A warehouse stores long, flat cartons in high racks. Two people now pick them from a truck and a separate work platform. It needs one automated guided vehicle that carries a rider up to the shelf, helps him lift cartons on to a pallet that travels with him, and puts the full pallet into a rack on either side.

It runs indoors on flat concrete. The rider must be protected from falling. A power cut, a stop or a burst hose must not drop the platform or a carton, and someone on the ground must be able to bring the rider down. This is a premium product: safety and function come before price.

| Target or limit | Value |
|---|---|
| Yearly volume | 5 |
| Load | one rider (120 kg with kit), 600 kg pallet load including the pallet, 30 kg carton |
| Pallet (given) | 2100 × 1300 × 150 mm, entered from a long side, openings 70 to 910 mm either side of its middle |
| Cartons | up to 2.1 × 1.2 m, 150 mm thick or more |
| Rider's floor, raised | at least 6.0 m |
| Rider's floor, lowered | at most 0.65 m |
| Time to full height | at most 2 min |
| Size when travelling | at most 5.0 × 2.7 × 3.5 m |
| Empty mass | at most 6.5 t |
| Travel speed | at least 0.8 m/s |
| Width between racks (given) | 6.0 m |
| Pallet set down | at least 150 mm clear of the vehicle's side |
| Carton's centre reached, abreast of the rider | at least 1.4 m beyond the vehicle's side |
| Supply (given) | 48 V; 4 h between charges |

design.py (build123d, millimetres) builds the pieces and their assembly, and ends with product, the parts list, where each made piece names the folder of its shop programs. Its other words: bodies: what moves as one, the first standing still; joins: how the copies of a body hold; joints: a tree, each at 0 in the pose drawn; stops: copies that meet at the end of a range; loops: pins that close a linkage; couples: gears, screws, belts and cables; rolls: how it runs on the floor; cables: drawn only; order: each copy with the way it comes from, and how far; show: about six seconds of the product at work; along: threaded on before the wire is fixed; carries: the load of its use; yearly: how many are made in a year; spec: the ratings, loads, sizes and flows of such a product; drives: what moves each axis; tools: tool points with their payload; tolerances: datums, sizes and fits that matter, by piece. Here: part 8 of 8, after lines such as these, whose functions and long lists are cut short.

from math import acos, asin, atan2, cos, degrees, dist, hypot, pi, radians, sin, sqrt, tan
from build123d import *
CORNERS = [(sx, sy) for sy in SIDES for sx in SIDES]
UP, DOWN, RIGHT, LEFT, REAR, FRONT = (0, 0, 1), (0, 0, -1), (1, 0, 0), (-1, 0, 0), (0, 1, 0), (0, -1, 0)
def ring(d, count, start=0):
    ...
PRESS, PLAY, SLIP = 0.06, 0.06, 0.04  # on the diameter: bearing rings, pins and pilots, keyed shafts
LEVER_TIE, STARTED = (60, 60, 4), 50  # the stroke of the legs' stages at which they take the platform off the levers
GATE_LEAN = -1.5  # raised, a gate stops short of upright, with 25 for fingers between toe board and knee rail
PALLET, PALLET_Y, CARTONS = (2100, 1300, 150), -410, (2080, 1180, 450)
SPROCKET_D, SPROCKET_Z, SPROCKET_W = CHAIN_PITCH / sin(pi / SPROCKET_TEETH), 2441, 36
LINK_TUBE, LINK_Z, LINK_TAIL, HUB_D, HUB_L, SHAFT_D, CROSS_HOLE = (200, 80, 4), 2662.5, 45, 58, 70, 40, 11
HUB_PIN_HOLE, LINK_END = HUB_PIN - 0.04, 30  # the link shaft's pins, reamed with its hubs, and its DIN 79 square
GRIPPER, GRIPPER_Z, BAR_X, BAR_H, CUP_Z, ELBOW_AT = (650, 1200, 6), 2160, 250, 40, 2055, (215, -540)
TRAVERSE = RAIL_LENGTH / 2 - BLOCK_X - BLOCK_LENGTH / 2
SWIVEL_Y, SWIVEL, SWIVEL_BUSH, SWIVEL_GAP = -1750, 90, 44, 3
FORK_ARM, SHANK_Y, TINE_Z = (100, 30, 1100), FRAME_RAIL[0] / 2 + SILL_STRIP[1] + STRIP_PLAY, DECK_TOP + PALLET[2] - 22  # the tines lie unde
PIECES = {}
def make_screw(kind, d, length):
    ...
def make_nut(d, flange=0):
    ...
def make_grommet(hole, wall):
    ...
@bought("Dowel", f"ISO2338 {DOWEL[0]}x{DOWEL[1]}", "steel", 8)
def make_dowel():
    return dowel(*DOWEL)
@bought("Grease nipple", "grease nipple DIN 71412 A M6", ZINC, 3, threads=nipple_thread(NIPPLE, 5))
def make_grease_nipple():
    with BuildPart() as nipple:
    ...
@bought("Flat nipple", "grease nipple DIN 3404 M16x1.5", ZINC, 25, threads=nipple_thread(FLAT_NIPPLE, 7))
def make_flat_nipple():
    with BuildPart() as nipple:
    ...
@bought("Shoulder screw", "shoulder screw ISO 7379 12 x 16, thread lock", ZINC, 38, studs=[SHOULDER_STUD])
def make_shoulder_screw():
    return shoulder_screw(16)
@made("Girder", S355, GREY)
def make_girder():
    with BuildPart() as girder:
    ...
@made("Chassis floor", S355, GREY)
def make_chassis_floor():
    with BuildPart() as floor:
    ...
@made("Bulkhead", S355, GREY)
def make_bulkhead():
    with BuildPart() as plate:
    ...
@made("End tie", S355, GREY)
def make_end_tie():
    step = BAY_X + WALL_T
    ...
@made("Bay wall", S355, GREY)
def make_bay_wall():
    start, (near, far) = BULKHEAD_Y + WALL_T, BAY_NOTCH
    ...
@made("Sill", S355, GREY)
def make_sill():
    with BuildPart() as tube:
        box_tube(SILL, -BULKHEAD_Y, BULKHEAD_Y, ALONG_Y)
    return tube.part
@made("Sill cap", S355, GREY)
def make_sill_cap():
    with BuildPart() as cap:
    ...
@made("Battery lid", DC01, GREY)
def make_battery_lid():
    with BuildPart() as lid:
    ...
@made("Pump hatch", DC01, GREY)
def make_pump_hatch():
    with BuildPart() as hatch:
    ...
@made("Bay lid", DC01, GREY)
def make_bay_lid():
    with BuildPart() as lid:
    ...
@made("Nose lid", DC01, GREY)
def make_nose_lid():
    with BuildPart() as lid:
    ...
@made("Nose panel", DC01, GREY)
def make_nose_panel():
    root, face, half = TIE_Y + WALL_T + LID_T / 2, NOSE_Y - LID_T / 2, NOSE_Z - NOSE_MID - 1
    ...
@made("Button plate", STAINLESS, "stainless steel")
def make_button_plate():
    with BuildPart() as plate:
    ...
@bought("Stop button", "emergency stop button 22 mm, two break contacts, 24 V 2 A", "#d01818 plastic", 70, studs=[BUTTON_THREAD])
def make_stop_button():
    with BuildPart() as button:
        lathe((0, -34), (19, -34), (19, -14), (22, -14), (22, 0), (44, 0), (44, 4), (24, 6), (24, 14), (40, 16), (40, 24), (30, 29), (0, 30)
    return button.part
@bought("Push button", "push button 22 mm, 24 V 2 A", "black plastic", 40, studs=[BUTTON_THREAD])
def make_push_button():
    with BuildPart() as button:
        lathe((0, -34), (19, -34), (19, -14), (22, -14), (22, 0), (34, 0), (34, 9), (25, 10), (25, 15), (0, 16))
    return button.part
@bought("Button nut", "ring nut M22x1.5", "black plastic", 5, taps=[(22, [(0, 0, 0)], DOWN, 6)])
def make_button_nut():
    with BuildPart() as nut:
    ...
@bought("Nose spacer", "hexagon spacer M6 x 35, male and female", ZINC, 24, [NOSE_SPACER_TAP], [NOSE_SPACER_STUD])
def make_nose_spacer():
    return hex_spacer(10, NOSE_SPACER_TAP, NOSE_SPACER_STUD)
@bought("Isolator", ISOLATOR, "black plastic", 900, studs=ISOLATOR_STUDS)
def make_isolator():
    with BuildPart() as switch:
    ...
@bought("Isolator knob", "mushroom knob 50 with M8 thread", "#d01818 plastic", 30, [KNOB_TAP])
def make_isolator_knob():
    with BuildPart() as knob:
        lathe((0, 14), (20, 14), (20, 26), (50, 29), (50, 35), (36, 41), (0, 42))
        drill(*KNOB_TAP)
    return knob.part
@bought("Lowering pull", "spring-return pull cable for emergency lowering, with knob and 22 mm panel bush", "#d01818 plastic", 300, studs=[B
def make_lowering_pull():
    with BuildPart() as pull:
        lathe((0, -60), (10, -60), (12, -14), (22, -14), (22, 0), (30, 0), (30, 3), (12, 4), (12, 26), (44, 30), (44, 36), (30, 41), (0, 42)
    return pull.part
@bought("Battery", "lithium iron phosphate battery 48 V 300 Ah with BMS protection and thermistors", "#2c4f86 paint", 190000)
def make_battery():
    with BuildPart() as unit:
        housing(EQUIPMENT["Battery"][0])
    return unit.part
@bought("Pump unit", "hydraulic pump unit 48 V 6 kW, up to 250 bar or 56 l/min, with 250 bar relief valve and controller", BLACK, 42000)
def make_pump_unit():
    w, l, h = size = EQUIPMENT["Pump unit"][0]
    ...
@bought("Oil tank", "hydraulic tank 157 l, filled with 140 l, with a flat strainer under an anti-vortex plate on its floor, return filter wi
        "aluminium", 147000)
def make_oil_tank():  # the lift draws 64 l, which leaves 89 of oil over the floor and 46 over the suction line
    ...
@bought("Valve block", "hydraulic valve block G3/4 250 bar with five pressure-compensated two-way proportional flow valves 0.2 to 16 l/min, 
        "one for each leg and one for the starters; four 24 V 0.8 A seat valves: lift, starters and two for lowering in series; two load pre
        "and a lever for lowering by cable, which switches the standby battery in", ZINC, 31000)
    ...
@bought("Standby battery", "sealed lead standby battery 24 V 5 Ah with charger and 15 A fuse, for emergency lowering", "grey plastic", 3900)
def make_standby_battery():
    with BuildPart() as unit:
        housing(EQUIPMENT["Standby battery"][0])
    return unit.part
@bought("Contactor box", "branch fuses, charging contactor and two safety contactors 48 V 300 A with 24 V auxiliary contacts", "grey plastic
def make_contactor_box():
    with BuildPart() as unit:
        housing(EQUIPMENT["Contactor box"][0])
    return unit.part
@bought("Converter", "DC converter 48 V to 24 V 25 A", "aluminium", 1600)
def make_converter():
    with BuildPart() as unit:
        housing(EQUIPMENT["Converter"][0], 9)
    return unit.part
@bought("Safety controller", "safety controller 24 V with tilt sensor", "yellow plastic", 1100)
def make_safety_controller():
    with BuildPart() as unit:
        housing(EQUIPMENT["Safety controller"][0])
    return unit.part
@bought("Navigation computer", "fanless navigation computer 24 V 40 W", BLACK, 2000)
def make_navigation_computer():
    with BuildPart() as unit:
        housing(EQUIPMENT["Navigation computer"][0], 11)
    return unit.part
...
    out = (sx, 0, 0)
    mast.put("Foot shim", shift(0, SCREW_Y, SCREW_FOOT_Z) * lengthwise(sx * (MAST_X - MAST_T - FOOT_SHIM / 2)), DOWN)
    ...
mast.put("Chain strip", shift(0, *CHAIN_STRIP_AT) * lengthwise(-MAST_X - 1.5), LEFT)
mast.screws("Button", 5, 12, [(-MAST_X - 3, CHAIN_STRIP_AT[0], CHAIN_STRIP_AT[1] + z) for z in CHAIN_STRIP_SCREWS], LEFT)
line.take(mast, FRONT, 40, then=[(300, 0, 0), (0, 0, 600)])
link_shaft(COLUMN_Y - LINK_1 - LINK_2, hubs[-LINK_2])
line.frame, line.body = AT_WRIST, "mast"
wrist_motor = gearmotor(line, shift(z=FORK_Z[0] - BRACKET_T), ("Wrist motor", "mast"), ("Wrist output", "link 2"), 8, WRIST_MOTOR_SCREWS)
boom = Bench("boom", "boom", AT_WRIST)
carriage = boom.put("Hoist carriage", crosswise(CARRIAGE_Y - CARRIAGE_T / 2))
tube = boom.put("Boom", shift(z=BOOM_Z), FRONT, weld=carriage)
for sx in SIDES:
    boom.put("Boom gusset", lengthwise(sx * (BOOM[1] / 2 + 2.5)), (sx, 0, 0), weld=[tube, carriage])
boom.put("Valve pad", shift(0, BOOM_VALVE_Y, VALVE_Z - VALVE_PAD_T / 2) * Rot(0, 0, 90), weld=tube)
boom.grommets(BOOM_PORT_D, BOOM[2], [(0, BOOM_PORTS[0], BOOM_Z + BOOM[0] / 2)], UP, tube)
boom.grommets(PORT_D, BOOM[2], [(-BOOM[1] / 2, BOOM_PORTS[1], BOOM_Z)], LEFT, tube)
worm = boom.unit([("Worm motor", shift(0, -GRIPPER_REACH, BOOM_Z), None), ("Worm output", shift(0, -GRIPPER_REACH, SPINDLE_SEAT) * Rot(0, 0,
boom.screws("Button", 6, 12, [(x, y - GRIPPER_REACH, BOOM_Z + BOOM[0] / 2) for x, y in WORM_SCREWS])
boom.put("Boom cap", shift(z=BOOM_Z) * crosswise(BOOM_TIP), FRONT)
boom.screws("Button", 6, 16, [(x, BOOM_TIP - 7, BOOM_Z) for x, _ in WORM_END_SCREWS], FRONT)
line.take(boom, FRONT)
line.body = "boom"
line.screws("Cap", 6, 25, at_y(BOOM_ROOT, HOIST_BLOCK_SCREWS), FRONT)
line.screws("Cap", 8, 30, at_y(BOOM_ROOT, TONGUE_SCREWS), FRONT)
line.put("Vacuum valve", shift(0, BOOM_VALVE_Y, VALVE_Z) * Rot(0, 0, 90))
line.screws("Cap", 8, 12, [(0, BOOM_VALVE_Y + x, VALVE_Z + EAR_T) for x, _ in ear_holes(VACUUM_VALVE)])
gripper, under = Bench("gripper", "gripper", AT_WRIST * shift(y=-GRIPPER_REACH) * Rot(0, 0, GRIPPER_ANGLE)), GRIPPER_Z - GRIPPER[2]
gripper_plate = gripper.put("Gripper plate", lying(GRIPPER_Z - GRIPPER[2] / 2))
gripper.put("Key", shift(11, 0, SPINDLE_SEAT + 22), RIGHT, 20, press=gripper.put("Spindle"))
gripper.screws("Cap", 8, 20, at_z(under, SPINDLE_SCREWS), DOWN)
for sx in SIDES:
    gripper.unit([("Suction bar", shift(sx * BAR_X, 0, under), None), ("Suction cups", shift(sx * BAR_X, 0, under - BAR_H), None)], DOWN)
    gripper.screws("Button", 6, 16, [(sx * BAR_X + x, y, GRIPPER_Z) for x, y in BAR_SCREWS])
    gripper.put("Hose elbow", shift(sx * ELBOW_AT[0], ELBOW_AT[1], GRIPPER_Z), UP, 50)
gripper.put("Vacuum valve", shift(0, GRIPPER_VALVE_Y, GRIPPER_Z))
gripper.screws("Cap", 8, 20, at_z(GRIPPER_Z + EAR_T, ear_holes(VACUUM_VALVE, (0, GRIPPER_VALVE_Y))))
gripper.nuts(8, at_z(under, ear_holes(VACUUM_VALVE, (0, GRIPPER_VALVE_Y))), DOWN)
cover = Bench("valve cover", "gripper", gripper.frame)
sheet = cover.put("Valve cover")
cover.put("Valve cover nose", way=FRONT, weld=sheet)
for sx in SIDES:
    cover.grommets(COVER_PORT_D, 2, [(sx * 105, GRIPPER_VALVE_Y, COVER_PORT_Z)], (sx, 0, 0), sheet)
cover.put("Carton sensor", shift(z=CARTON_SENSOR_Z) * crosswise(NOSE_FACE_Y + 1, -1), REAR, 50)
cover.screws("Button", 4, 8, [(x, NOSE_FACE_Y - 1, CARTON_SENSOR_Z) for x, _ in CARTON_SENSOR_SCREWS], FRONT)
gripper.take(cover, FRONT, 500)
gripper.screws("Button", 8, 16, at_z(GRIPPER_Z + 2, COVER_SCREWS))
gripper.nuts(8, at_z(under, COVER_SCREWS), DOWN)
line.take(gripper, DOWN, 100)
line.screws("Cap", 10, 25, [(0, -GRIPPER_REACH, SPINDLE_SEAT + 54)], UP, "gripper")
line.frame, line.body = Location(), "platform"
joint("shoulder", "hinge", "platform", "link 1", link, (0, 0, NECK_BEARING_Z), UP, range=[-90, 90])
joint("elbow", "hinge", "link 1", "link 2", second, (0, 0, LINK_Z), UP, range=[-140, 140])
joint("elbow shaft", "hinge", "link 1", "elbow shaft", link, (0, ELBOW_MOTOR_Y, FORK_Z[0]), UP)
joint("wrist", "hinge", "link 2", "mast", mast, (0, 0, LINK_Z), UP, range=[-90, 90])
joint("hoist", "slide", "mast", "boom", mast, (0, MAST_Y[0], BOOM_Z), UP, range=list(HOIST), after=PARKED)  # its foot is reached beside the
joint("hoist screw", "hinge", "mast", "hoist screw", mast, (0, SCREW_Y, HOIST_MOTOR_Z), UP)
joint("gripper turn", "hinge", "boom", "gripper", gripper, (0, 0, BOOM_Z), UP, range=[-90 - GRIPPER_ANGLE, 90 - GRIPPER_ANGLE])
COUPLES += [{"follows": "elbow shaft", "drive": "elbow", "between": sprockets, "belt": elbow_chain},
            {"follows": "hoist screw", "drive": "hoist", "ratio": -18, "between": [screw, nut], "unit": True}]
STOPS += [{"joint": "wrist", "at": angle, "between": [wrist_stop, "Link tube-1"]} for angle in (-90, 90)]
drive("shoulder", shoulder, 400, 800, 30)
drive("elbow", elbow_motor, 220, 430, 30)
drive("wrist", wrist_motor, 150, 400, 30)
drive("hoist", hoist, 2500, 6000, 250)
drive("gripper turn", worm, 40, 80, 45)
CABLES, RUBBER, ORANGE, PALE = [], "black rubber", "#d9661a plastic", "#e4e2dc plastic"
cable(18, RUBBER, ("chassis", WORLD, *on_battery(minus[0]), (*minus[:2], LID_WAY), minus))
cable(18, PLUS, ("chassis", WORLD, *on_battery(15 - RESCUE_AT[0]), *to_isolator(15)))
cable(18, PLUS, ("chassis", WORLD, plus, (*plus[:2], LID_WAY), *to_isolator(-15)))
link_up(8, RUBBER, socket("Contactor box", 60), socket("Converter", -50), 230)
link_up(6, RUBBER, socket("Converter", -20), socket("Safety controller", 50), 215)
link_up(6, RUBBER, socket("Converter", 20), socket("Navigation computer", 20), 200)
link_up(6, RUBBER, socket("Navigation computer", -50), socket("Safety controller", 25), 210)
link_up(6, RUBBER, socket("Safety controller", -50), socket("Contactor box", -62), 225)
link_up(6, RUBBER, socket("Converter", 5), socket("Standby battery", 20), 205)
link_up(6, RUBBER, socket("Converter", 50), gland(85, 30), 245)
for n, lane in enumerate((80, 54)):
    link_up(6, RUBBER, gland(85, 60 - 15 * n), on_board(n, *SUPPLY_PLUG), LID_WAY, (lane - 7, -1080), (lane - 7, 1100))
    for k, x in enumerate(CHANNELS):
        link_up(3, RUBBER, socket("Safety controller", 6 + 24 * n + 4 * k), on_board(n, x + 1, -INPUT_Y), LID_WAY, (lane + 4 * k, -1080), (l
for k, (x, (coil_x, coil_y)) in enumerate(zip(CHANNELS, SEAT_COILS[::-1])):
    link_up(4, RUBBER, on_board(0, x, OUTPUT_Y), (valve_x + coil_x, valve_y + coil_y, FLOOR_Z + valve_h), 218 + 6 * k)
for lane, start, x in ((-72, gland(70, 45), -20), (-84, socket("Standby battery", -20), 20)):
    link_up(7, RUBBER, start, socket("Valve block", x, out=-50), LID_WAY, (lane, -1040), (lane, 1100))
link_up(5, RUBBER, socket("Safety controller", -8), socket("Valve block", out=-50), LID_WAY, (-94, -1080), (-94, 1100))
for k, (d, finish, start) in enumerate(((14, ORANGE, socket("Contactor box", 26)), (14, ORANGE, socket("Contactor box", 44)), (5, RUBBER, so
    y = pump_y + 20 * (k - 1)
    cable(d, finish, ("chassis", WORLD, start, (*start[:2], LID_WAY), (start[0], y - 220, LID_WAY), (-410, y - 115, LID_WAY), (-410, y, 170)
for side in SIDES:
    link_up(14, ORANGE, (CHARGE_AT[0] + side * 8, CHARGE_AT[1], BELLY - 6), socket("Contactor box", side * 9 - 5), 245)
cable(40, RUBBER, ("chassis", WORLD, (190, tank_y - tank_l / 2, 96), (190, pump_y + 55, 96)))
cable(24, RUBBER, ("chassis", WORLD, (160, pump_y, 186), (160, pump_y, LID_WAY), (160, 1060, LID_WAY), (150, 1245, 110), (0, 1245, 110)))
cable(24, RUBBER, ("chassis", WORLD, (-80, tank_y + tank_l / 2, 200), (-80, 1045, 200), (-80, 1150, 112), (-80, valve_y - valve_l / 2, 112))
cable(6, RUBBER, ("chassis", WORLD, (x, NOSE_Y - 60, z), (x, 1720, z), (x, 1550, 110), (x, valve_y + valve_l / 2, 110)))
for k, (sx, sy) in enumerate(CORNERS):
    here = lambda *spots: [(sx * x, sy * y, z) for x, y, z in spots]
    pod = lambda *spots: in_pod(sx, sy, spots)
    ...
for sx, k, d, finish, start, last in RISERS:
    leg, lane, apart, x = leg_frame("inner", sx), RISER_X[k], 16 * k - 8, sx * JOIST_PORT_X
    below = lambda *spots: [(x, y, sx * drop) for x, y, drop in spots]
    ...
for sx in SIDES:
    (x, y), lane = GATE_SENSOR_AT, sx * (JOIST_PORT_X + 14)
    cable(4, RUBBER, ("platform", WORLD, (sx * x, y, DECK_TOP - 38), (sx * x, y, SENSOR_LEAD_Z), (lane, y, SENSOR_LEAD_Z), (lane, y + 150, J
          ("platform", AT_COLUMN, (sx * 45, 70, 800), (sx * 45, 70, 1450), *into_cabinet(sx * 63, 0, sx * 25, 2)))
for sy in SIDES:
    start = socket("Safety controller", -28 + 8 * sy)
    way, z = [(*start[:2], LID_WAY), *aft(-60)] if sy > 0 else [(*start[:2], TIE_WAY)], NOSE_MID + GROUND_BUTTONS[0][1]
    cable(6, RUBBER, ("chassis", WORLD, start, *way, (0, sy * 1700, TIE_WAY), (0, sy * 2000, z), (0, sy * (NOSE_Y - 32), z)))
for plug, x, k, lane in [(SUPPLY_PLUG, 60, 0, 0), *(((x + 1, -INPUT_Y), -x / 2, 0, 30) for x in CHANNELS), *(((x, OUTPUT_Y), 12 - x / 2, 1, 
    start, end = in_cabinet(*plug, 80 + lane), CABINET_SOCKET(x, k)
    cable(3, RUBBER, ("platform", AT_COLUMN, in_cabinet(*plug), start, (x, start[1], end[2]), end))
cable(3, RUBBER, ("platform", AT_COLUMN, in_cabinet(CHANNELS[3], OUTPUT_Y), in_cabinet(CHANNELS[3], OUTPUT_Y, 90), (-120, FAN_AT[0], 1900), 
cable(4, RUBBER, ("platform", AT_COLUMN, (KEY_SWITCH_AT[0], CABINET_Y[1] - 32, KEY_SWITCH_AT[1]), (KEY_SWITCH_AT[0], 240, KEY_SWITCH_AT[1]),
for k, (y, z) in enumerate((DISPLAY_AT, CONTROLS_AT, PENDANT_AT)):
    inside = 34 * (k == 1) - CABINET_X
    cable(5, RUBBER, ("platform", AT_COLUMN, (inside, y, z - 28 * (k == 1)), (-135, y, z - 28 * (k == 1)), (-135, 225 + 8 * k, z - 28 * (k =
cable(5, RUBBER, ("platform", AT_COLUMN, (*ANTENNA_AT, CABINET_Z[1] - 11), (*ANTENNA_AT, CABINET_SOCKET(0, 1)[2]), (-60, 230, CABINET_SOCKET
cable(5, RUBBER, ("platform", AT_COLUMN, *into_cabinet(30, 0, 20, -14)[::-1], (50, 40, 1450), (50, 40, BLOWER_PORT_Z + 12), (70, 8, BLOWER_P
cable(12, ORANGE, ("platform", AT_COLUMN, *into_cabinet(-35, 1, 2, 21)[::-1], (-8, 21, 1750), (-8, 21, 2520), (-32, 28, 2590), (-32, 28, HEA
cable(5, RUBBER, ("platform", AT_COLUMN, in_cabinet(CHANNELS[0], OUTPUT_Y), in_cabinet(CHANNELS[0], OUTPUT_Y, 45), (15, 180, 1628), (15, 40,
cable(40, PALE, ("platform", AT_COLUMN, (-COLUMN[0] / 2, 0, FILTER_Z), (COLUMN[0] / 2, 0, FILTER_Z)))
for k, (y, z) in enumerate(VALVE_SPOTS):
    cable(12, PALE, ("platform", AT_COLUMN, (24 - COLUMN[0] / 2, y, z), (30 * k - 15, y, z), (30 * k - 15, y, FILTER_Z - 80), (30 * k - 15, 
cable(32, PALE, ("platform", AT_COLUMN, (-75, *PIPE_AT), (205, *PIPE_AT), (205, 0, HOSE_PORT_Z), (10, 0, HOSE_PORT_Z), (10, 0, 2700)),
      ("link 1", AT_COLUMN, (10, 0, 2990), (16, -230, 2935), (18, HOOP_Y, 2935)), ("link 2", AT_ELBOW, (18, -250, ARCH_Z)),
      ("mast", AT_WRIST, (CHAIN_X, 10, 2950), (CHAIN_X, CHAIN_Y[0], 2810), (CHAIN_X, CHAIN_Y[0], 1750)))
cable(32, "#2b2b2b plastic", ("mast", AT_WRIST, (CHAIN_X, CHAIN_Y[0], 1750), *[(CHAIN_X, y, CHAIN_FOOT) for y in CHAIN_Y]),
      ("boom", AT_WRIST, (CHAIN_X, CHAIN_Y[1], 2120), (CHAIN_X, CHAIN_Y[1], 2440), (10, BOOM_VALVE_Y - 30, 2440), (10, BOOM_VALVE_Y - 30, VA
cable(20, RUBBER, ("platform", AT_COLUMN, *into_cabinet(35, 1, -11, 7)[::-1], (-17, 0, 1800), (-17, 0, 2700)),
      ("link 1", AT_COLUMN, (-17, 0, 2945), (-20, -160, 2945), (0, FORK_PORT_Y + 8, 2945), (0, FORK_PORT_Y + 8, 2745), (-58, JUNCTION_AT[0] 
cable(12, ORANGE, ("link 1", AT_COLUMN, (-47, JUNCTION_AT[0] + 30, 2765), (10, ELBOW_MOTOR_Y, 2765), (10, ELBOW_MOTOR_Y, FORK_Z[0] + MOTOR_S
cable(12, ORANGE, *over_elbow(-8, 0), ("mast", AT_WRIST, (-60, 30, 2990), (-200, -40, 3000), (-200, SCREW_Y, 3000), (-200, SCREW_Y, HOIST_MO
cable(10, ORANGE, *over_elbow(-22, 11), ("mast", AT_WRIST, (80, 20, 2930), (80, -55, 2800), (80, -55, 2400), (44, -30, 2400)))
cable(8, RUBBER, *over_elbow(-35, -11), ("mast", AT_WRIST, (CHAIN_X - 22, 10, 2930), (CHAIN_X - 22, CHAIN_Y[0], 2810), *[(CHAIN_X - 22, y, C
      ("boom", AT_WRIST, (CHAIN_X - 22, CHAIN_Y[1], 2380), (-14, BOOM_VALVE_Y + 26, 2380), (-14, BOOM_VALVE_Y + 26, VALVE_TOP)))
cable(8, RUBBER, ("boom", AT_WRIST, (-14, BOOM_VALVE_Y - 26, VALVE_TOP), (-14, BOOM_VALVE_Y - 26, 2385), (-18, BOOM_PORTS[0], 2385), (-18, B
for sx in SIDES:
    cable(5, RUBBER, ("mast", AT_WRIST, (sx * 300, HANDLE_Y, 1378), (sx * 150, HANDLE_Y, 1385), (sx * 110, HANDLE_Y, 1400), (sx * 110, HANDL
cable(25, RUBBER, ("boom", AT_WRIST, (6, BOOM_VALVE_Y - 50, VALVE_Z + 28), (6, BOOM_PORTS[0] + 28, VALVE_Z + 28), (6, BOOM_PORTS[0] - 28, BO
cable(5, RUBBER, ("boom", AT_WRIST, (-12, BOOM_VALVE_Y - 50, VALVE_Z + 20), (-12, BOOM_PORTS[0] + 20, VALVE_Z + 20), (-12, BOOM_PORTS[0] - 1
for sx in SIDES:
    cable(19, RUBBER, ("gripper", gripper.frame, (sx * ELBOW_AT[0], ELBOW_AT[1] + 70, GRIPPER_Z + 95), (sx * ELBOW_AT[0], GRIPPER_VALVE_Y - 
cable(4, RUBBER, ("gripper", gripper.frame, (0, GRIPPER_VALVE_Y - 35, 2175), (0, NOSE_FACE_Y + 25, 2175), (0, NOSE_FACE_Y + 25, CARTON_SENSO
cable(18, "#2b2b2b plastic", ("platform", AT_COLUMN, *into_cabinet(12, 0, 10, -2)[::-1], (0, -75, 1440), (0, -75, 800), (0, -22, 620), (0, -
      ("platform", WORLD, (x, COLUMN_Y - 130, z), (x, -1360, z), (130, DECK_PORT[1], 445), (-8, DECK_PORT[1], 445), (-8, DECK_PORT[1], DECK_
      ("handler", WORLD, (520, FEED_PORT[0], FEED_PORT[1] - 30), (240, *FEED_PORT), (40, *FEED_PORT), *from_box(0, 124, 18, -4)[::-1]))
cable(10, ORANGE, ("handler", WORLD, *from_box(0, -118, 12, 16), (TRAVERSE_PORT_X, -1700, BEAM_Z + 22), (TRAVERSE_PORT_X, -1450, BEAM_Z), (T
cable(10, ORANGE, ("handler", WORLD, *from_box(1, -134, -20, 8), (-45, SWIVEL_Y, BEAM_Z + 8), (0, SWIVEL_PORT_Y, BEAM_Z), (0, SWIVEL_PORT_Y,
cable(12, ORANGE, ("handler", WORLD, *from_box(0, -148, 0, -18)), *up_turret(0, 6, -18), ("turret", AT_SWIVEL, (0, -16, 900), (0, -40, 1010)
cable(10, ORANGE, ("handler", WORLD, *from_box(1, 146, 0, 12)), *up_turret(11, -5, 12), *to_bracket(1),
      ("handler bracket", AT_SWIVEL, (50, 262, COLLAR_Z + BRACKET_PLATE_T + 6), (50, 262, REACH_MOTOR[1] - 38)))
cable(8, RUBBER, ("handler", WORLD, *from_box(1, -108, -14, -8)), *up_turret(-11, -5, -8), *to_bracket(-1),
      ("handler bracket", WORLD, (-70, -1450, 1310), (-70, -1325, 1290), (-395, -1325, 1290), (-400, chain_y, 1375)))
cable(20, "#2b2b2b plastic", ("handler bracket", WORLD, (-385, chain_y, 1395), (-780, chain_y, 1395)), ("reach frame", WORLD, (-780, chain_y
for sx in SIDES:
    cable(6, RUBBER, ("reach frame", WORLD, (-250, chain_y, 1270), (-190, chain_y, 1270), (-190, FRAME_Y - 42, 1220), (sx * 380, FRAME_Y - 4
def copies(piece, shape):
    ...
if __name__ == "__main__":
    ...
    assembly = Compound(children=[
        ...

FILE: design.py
        *copies("Side skirt", make_side_skirt()),  # Side skirt
        *copies("Step lip", make_step_lip()),  # Step lip
        *copies("Floor mesh", make_floor_mesh()),  # Floor mesh
        *copies("Guard panel", make_guard_panel()),  # Guard panel
        *copies("Corner plate", make_corner_plate()),  # Corner plate
        *copies("Tread plate", make_tread_plate()),  # Tread plate
        *copies("Toe arm", make_toe_arm()),  # Toe arm
        *copies("Gate boss", make_gate_boss()),  # Gate boss
        *copies("Toe return", make_toe_return()),  # Toe return
        *copies("Toe plug", make_toe_plug()),  # Toe plug
        *copies("Toe stub", make_toe_stub()),  # Toe stub
        *copies("Gate pin", make_gate_pin()),  # Gate pin
        *copies("Gate arm", make_gate_arm()),  # Gate arm
        *copies("Gate return", make_gate_return()),  # Gate return
        *copies("Gate plug", make_gate_plug()),  # Gate plug
        *copies("Strut block", make_strut_block()),  # Strut block
        *copies("Gate comb", make_gate_comb()),  # Gate comb
        *copies("Gate post", make_gate_post()),  # Gate post
        *copies("Strut barrel", make_strut_barrel()),  # Strut barrel
        *copies("Strut rod", make_strut_rod()),  # Strut rod
        *copies("Comb pivot", make_comb_pivot()),  # Comb pivot
        *copies("Rail", make_rail()),  # Rail
        *copies("Rail block", make_rail_block()),  # Rail block
        *copies("Rail stop", make_rail_stop()),  # Rail stop
        *copies("Rack", make_rack()),  # Rack
        *copies("Track plate", make_track_plate()),  # Track plate
        *copies("Handler beam", make_handler_beam()),  # Handler beam
        *copies("Drive bogie", make_drive_bogie()),  # Drive bogie
        *copies("Bogie foot", make_bogie_foot()),  # Bogie foot
        *copies("Idle bogie", make_idle_bogie()),  # Idle bogie
        *copies("Slew seat", make_slew_seat()),  # Slew seat
        *copies("Box wall", make_box_wall()),  # Box wall
        *copies("Handler box", make_handler_box()),  # Handler box
        *copies("Box top", make_box_top()),  # Box top
        *copies("Bridge dowel", make_bridge_dowel()),  # Bridge dowel
        *copies("Grommet 24x20", make_grommet(24, 20)),  # Grommet 24x20
        *copies("Slew case", make_slew_case()),  # Slew case
        *copies("Slew output", make_slew_output()),  # Slew output
        *copies("Cap screw M12x40, thread lock", make_screw("Cap", 12, 40)),  # Cap screw M12x40, thread lock
        *copies("Beam cover", make_beam_cover()),  # Beam cover
        *copies("Box cover", make_box_cover()),  # Box cover
        *copies("Traverse motor", make_traverse_motor()),  # Traverse motor
        *copies("Traverse shaft", make_traverse_shaft()),  # Traverse shaft
        *copies("Rack pinion", make_rack_pinion()),  # Rack pinion
        *copies("Bogie buffer", make_bogie_buffer()),  # Bogie buffer
        *copies("Cap screw M6x30, thread lock", make_screw("Cap", 6, 30)),  # Cap screw M6x30, thread lock
        *copies("Shaft foot", make_shaft_foot()),  # Shaft foot
        *copies("Grommet 44x25", make_grommet(44, 25)),  # Grommet 44x25
        *copies("Jack body", make_jack_body()),  # Jack body
        *copies("Jack rod", make_jack_rod()),  # Jack rod
        *copies("Sunk screw M12x45, thread lock", make_screw("Sunk", 12, 45)),  # Sunk screw M12x45, thread lock
        *copies("Guide shaft", make_guide_shaft()),  # Guide shaft
        *copies("Bracket foot", make_bracket_foot()),  # Bracket foot
        *copies("Bracket post", make_bracket_post()),  # Bracket post
        *copies("Bracket collar", make_bracket_collar()),  # Bracket collar
        *copies("Post cap", make_post_cap()),  # Post cap
        *copies("Guide housing", make_guide_housing()),  # Guide housing
        *copies("Bracket arm", make_bracket_arm()),  # Bracket arm
        *copies("Bracket strut", make_bracket_strut()),  # Bracket strut
        *copies("Bracket gusset", make_bracket_gusset()),  # Bracket gusset
        *copies("Head plate", make_head_plate()),  # Head plate
        *copies("Head shelf", make_head_shelf()),  # Head shelf
        *copies("Hood post", make_hood_post()),  # Hood post
        *copies("Guide roller", make_guide_roller()),  # Guide roller
        *copies("Roller pin", make_roller_pin()),  # Roller pin
        *copies("Guide bush", make_guide_bush()),  # Guide bush
        *copies("Axis motor", make_axis_motor()),  # Axis motor
        *copies("Axis shaft", make_axis_shaft()),  # Axis shaft
        *copies("Shaft tie", make_shaft_tie()),  # Shaft tie
        *copies("Swivel pin", make_swivel_pin()),  # Swivel pin
        *copies("Shaft bridge", make_shaft_bridge()),  # Shaft bridge
        *copies("Swivel bush", make_swivel_bush()),  # Swivel bush
        *copies("Bridge cover", make_bridge_cover()),  # Bridge cover
        *copies("Reach beam", make_reach_beam()),  # Reach beam
        *copies("Reach seat", make_rack_seat()),  # Reach seat
        *copies("Reach rack bar", make_rack_bar()),  # Reach rack bar
        *copies("Beam end plate", make_beam_end_plate()),  # Beam end plate
        *copies("Frame post", make_frame_post()),  # Frame post
        *copies("Frame diagonal", make_frame_diagonal()),  # Frame diagonal
        *copies("Frame rail", make_frame_rail()),  # Frame rail
        *copies("Frame sill", make_frame_sill()),  # Frame sill
        *copies("Sill strip", make_sill_strip()),  # Sill strip
        *copies("Beam bumper", make_beam_bumper()),  # Beam bumper
        *copies("Finger slide", make_finger_slide()),  # Finger slide
        *copies("Finger carriage", make_finger_carriage()),  # Finger carriage
        *copies("Fork arm", make_fork_arm()),  # Fork arm
        *copies("Finger plate", make_finger_plate()),  # Finger plate
        *copies("Hood skirt", make_hood_skirt()),  # Hood skirt
        *copies("Hood", make_hood()),  # Hood
        *copies("Hood end", make_hood_end()),  # Hood end
        *copies("Pallet", make_pallet()),  # Pallet
        *copies("Cartons", make_cartons()),  # Cartons
        *copies("Column tube", make_column_tube()),  # Column tube
        *copies("Weld nut M16", make_nut(16)),  # Weld nut M16
        *copies("Column base", make_column_base()),  # Column base
        *copies("Column cap", make_column_cap()),  # Column cap
        *copies("Neck", make_neck()),  # Neck
        *copies("Trunk", make_trunk()),  # Trunk
        *copies("Cabinet", make_cabinet()),  # Cabinet
        *copies("Cabinet floor", make_cabinet_floor()),  # Cabinet floor
        *copies("Door nut strip", make_door_nut_strip()),  # Door nut strip
        *copies("Control nut plate", make_control_nut_plate()),  # Control nut plate
        *copies("Mounting plate", make_mounting_plate()),  # Mounting plate
        *copies("Cabinet roof", make_cabinet_roof()),  # Cabinet roof
        *copies("Grommet 64x11", make_grommet(64, 11)),  # Grommet 64x11
        *copies("Display", make_display()),  # Display
        *copies("Pendant", make_pendant()),  # Pendant
        *copies("Control plate", make_control_plate()),  # Control plate
        *copies("Antenna", make_antenna()),  # Antenna
        *copies("Filter fan", make_filter_fan()),  # Filter fan
        *copies("Cabinet door", make_cabinet_door()),  # Cabinet door
        *copies("Key switch", make_key_switch()),  # Key switch
        *copies("Blower", make_blower()),  # Blower
        *copies("Vacuum filter", make_vacuum_filter()),  # Vacuum filter
        *copies("Inlet bend", make_inlet_bend()),  # Inlet bend
        *copies("Relief valve", make_relief_valve()),  # Relief valve
        *copies("Lifting eye", make_lifting_eye()),  # Lifting eye
        *copies("Neck bearing cone", make_neck_bearing_cone()),  # Neck bearing cone
        *copies("Neck bearing cup", make_neck_bearing_cup()),  # Neck bearing cup
        *copies("Link foot", make_link_foot()),  # Link foot
        *copies("Neck housing", make_neck_housing()),  # Neck housing
        *copies("Fork strip", make_fork_strip()),  # Fork strip
        *copies("Lower fork", make_lower_fork()),  # Lower fork
        *copies("Lid block", make_lid_block()),  # Lid block
        *copies("Link shell right", make_link_shell_right()),  # Link shell right
        *copies("Link shell left", make_link_shell_left()),  # Link shell left
        *copies("Upper fork", make_upper_fork()),  # Upper fork
        *copies("Bearing nut plate", make_bearing_nut_plate()),  # Bearing nut plate
        *copies("Shoulder nut plate", make_shoulder_nut_plate()),  # Shoulder nut plate
        *copies("Hose hoop", make_hose_hoop()),  # Hose hoop
        *copies("Grommet 44x50", make_grommet(44, 50)),  # Grommet 44x50
        *copies("Motor seat", make_motor_seat()),  # Motor seat
        *copies("Elbow motor", make_elbow_motor()),  # Elbow motor
        *copies("Elbow output", make_elbow_output()),  # Elbow output
        *copies("Link hatch", make_link_hatch()),  # Link hatch
        *copies("Junction box", make_junction_box()),  # Junction box
        *copies("Bearing housing", make_bearing_housing()),  # Bearing housing
        *copies("Bearing insert", make_bearing_insert()),  # Bearing insert
        *copies("Head floor", make_head_floor()),  # Head floor
        *copies("Head tube", make_head_tube()),  # Head tube
        *copies("Head top", make_head_top()),  # Head top
        *copies("Beacon cheek", make_beacon_cheek()),  # Beacon cheek
        *copies("Beacon shelf", make_beacon_shelf()),  # Beacon shelf
        *copies("Grommet 24x6", make_grommet(24, 6)),  # Grommet 24x6
        *copies("Beacon", make_beacon()),  # Beacon
        *copies("Shoulder motor", make_shoulder_motor()),  # Shoulder motor
        *copies("Shoulder output", make_shoulder_output()),  # Shoulder output
        *copies("Fork shim", make_fork_shim()),  # Fork shim
        *copies("Shoulder plate", make_shoulder_plate()),  # Shoulder plate
        *copies("Link tube", make_link_tube()),  # Link tube
        *copies("Link hub", make_link_hub()),  # Link hub
        *copies("Hub shim", make_hub_shim()),  # Hub shim
        *copies("Link shaft", make_link_shaft()),  # Link shaft
        *copies("Hub pin", make_hub_pin()),  # Hub pin
        *copies("Sprocket", make_sprocket()),  # Sprocket
        *copies("Elbow chain", make_elbow_chain()),  # Elbow chain
        *copies("Belt lid", make_belt_lid()),  # Belt lid
        *copies("Mast", make_mast()),  # Mast
        *copies("Hoist nut plate", make_hoist_nut_plate()),  # Hoist nut plate
        *copies("Handle nut plate", make_handle_nut_plate()),  # Handle nut plate
        *copies("Mast bar", make_mast_bar()),  # Mast bar
        *copies("Mast bracket", make_mast_bracket()),  # Mast bracket
        *copies("Wrist stop", make_wrist_stop()),  # Wrist stop
        *copies("Hoist motor", make_hoist_motor()),  # Hoist motor
        *copies("Hoist output", make_hoist_output()),  # Hoist output
        *copies("Ball screw", make_ball_screw()),  # Ball screw
        *copies("Ball nut", make_ball_nut()),  # Ball nut
        *copies("Nut bracket", make_nut_bracket()),  # Nut bracket
        *copies("Cap screw M5x25, thread lock", make_screw("Cap", 5, 25)),  # Cap screw M5x25, thread lock
        *copies("Screw foot", make_screw_foot()),  # Screw foot
        *copies("Foot bearing inner", make_foot_bearing_inner()),  # Foot bearing inner
        *copies("Foot bearing outer", make_foot_bearing_outer()),  # Foot bearing outer
        *copies("Mast hood", make_mast_hood()),  # Mast hood
        *copies("Mast lid", make_mast_lid()),  # Mast lid
        *copies("Foot shim", make_foot_shim()),  # Foot shim
        *copies("Handle", make_handle()),  # Handle
        *copies("Grip", make_grip()),  # Grip
        *copies("Chain strip", make_chain_strip()),  # Chain strip
        *copies("Wrist motor", make_wrist_motor()),  # Wrist motor
        *copies("Wrist output", make_wrist_output()),  # Wrist output
        *copies("Hoist carriage", make_hoist_carriage()),  # Hoist carriage
        *copies("Boom", make_boom()),  # Boom
        *copies("Boom gusset", make_boom_gusset()),  # Boom gusset
        *copies("Valve pad", make_valve_pad()),  # Valve pad
        *copies("Grommet 64x4", make_grommet(64, 4)),  # Grommet 64x4
        *copies("Grommet 44x4", make_grommet(44, 4)),  # Grommet 44x4
        *copies("Worm motor", make_worm_motor()),  # Worm motor
        *copies("Worm output", make_worm_output()),  # Worm output
        *copies("Boom cap", make_boom_cap()),  # Boom cap
        *copies("Vacuum valve", make_vacuum_valve()),  # Vacuum valve
        *copies("Gripper plate", make_gripper_plate()),  # Gripper plate
        *copies("Spindle", make_spindle()),  # Spindle
        *copies("Key", make_key()),  # Key
        *copies("Suction bar", make_suction_bar()),  # Suction bar
        *copies("Suction cups", make_suction_cups()),  # Suction cups
        *copies("Hose elbow", make_hose_elbow()),  # Hose elbow
        *copies("Nut M8, thread lock", make_nut(8)),  # Nut M8, thread lock
        *copies("Valve cover", make_valve_cover()),  # Valve cover
        *copies("Valve cover nose", make_valve_cover_nose()),  # Valve cover nose
        *copies("Grommet 50x2", make_grommet(50, 2)),  # Grommet 50x2
        *copies("Carton sensor", make_carton_sensor()),  # Carton sensor
    ])

product = {
    "name": "Man-aboard picking AGV with telescopic scissor lift",
    "yearly": 5,

    "pieces": PIECES,
    "bodies": BODIES,
    "joins": JOINS,
    "joints": JOINTS,
    "stops": STOPS,
    "loops": LOOPS,
    "couples": COUPLES,
    "drives": DRIVES,
    "rolls": {"along": list(FRONT), "wheels": WHEELS},
    "tools": [{"on": gripper_plate, "at": gripper.point((0, 0, CUP_Z)), "payload_kg": 30},
              {"on": forks[0], "at": [0, PALLET_Y, TINE_Z], "payload_kg": 600}],
    "carries": [{"on": [middle_deck], "newtons": 6000}, {"on": forks, "newtons": 6000}, {"on": ["Floor mesh-1"], "newtons": 1200}],
    # 48 V: battery, 300 Ah, through the isolator with its 300 A fuse, on 70 mm2 leads. Two contactors in series feed, behind fuses of their own, the pump
    #   (125 A, fused at 150, 35 mm2), four servo drives in the chassis (traction 42 A, 95 A peak, and steering 11 A each; 10 mm2) and the risers in the right
    #   inner leg (93 A with every axis at its rating, fused at 100, 25 mm2): two servo drives in the cabinet, two in the handler's box, and the motors that have
    #   their own controllers. The pump and the wheels never draw their full power together. The battery is charged from contacts under the floor.
    # The blower (23 A, fused at 32, 4 mm2) has its own riser in the left inner leg, ahead of the contactors: it runs on through a stop, and the carton stays on.
    # 24 V: converter, 25 A, ahead of the contactors. It feeds the safety controller, computer, scanners, lights and display, and charges the standby battery.
    #   The chassis's two coil boards and the flow valves (5 A) get their 24 V through an auxiliary contact of each contactor, so a stop shuts every oil valve
    #   whatever its transistors do. While the lowering pull is held, the standby battery feeds them and the safety controller for a level descent.
    # Each motor has one hybrid cable from its servo drive with phases, brake, thermistor and encoder, highly flexible for the traction motors. Cabinet drives: shoulder and elbow, and hoist. One trunk
    #   through the hollow shoulder to the junction box serves elbow, hoist, wrist and gripper turn. Box drives: traverse and lift, reach and swivel.
    # Chassis boards: the block's four seat valves, and the four holding valves in the legs, 0.8 A each. The flow valves take their set values from the bus.
    #   Cabinet board: two vacuum valves 0.8 A, which must be powered to let go, beacon 0.25 A, fan 0.15 A.
    # Oil goes to and from each leg through its own flow valve, whatever the load. The controller ramps them so that the deck moves at 100 mm/s at most, and at
    #   20 when it meets the rollers or the rests (2.5 mm/s of stroke, 1.2 l/min); it shuts the holding valves at rest, or if two strokes differ by 5.
    # Three stop buttons, the key switch, both grips, the pendant's enabling switch, the gate sensors and the scanners go to the safety controller on two channels,
    #   those on the platform through the second riser in the left inner leg, with the bus. It brakes the drives on a ramp, then drops the contactors and every
    #   drive's safe torque off; brakes and oil valves close without power. It lifts only with both gates shut, under 1.5 degrees of tilt and within the rated
    #   load, which it reads from the oil's pressure; it allows only a creep with the platform raised, and keeps the arm off the guard and the handler.
    #   The handler swivels only with the arm parked on the far side, the pallet lifted and the rider at the column, holding the pendant's enabling switch.
    #   The arm's brakes stay shut until the forks are back.
    # The rider guides the arm with the grips' joysticks; the carton sensor finds the top of the stack.
    "cables": CABLES,
    "order": line.steps,
    "show": [{"move": {"right gate": 90 + GATE_LEAN, "left gate": 90 + GATE_LEAN, **lifted(0)}, "seconds": 0.5},
             {"move": {"roll": 800}, "seconds": 0.6},
             {"move": {f"{END[sy]} {HAND[sx]} steering": 90 for sx, sy in CORNERS}, "seconds": 0.3},
             *({"move": lifted(stroke), "seconds": 0.12, "steady": True} for stroke in (5, 15, 30, STARTED)),
             {"move": {"lift": 1865}, "seconds": 1.2},
             {"move": {"shoulder": 15, "elbow": 15, "wrist": 30, "gripper turn": 57}, "seconds": 0.7},
             {"move": {"hoist": -350}, "seconds": 0.3},
             {"move": {"hoist": 0}, "seconds": 0.3},
             {"move": {"shoulder": 86, "elbow": -136, "wrist": 40, "gripper turn": -53, "right finger": 120, "left finger": -120}, "seconds": 0.8},
             {"move": {"hoist": -905}, "seconds": 0.5},
             {"move": {"hoist": 0}, "seconds": 0.3},
             {"move": {**PARKED, "elbow": 0, **LIFTED}, "seconds": 0.6},
             {"move": {"swivel": SWIVEL}, "seconds": 0.9},
             {"move": {"traverse": -TRAVERSE, "reach": 600}, "seconds": 0.7},
             {"move": {"handler lift": 30}, "seconds": 0.3}],
    "tolerances": {"Link shaft": {"general": "ISO 2768-mK", "datums": [[0, SHAFT_D / 2, LINK_Z], [10, 0, SPROCKET_Z + 1]],
                                  "features": [{"at": [x, y, SPROCKET_Z + SPROCKET_W / 2], "place": 0.03} for x, y in ring(LINK_END - SLIP, 4)]},
                   "together": [["Box top", "Shaft bridge"]]},
    "spec": {"size": [4480, 2400, 3095], "grams": 5300000, "volts": 48},
}
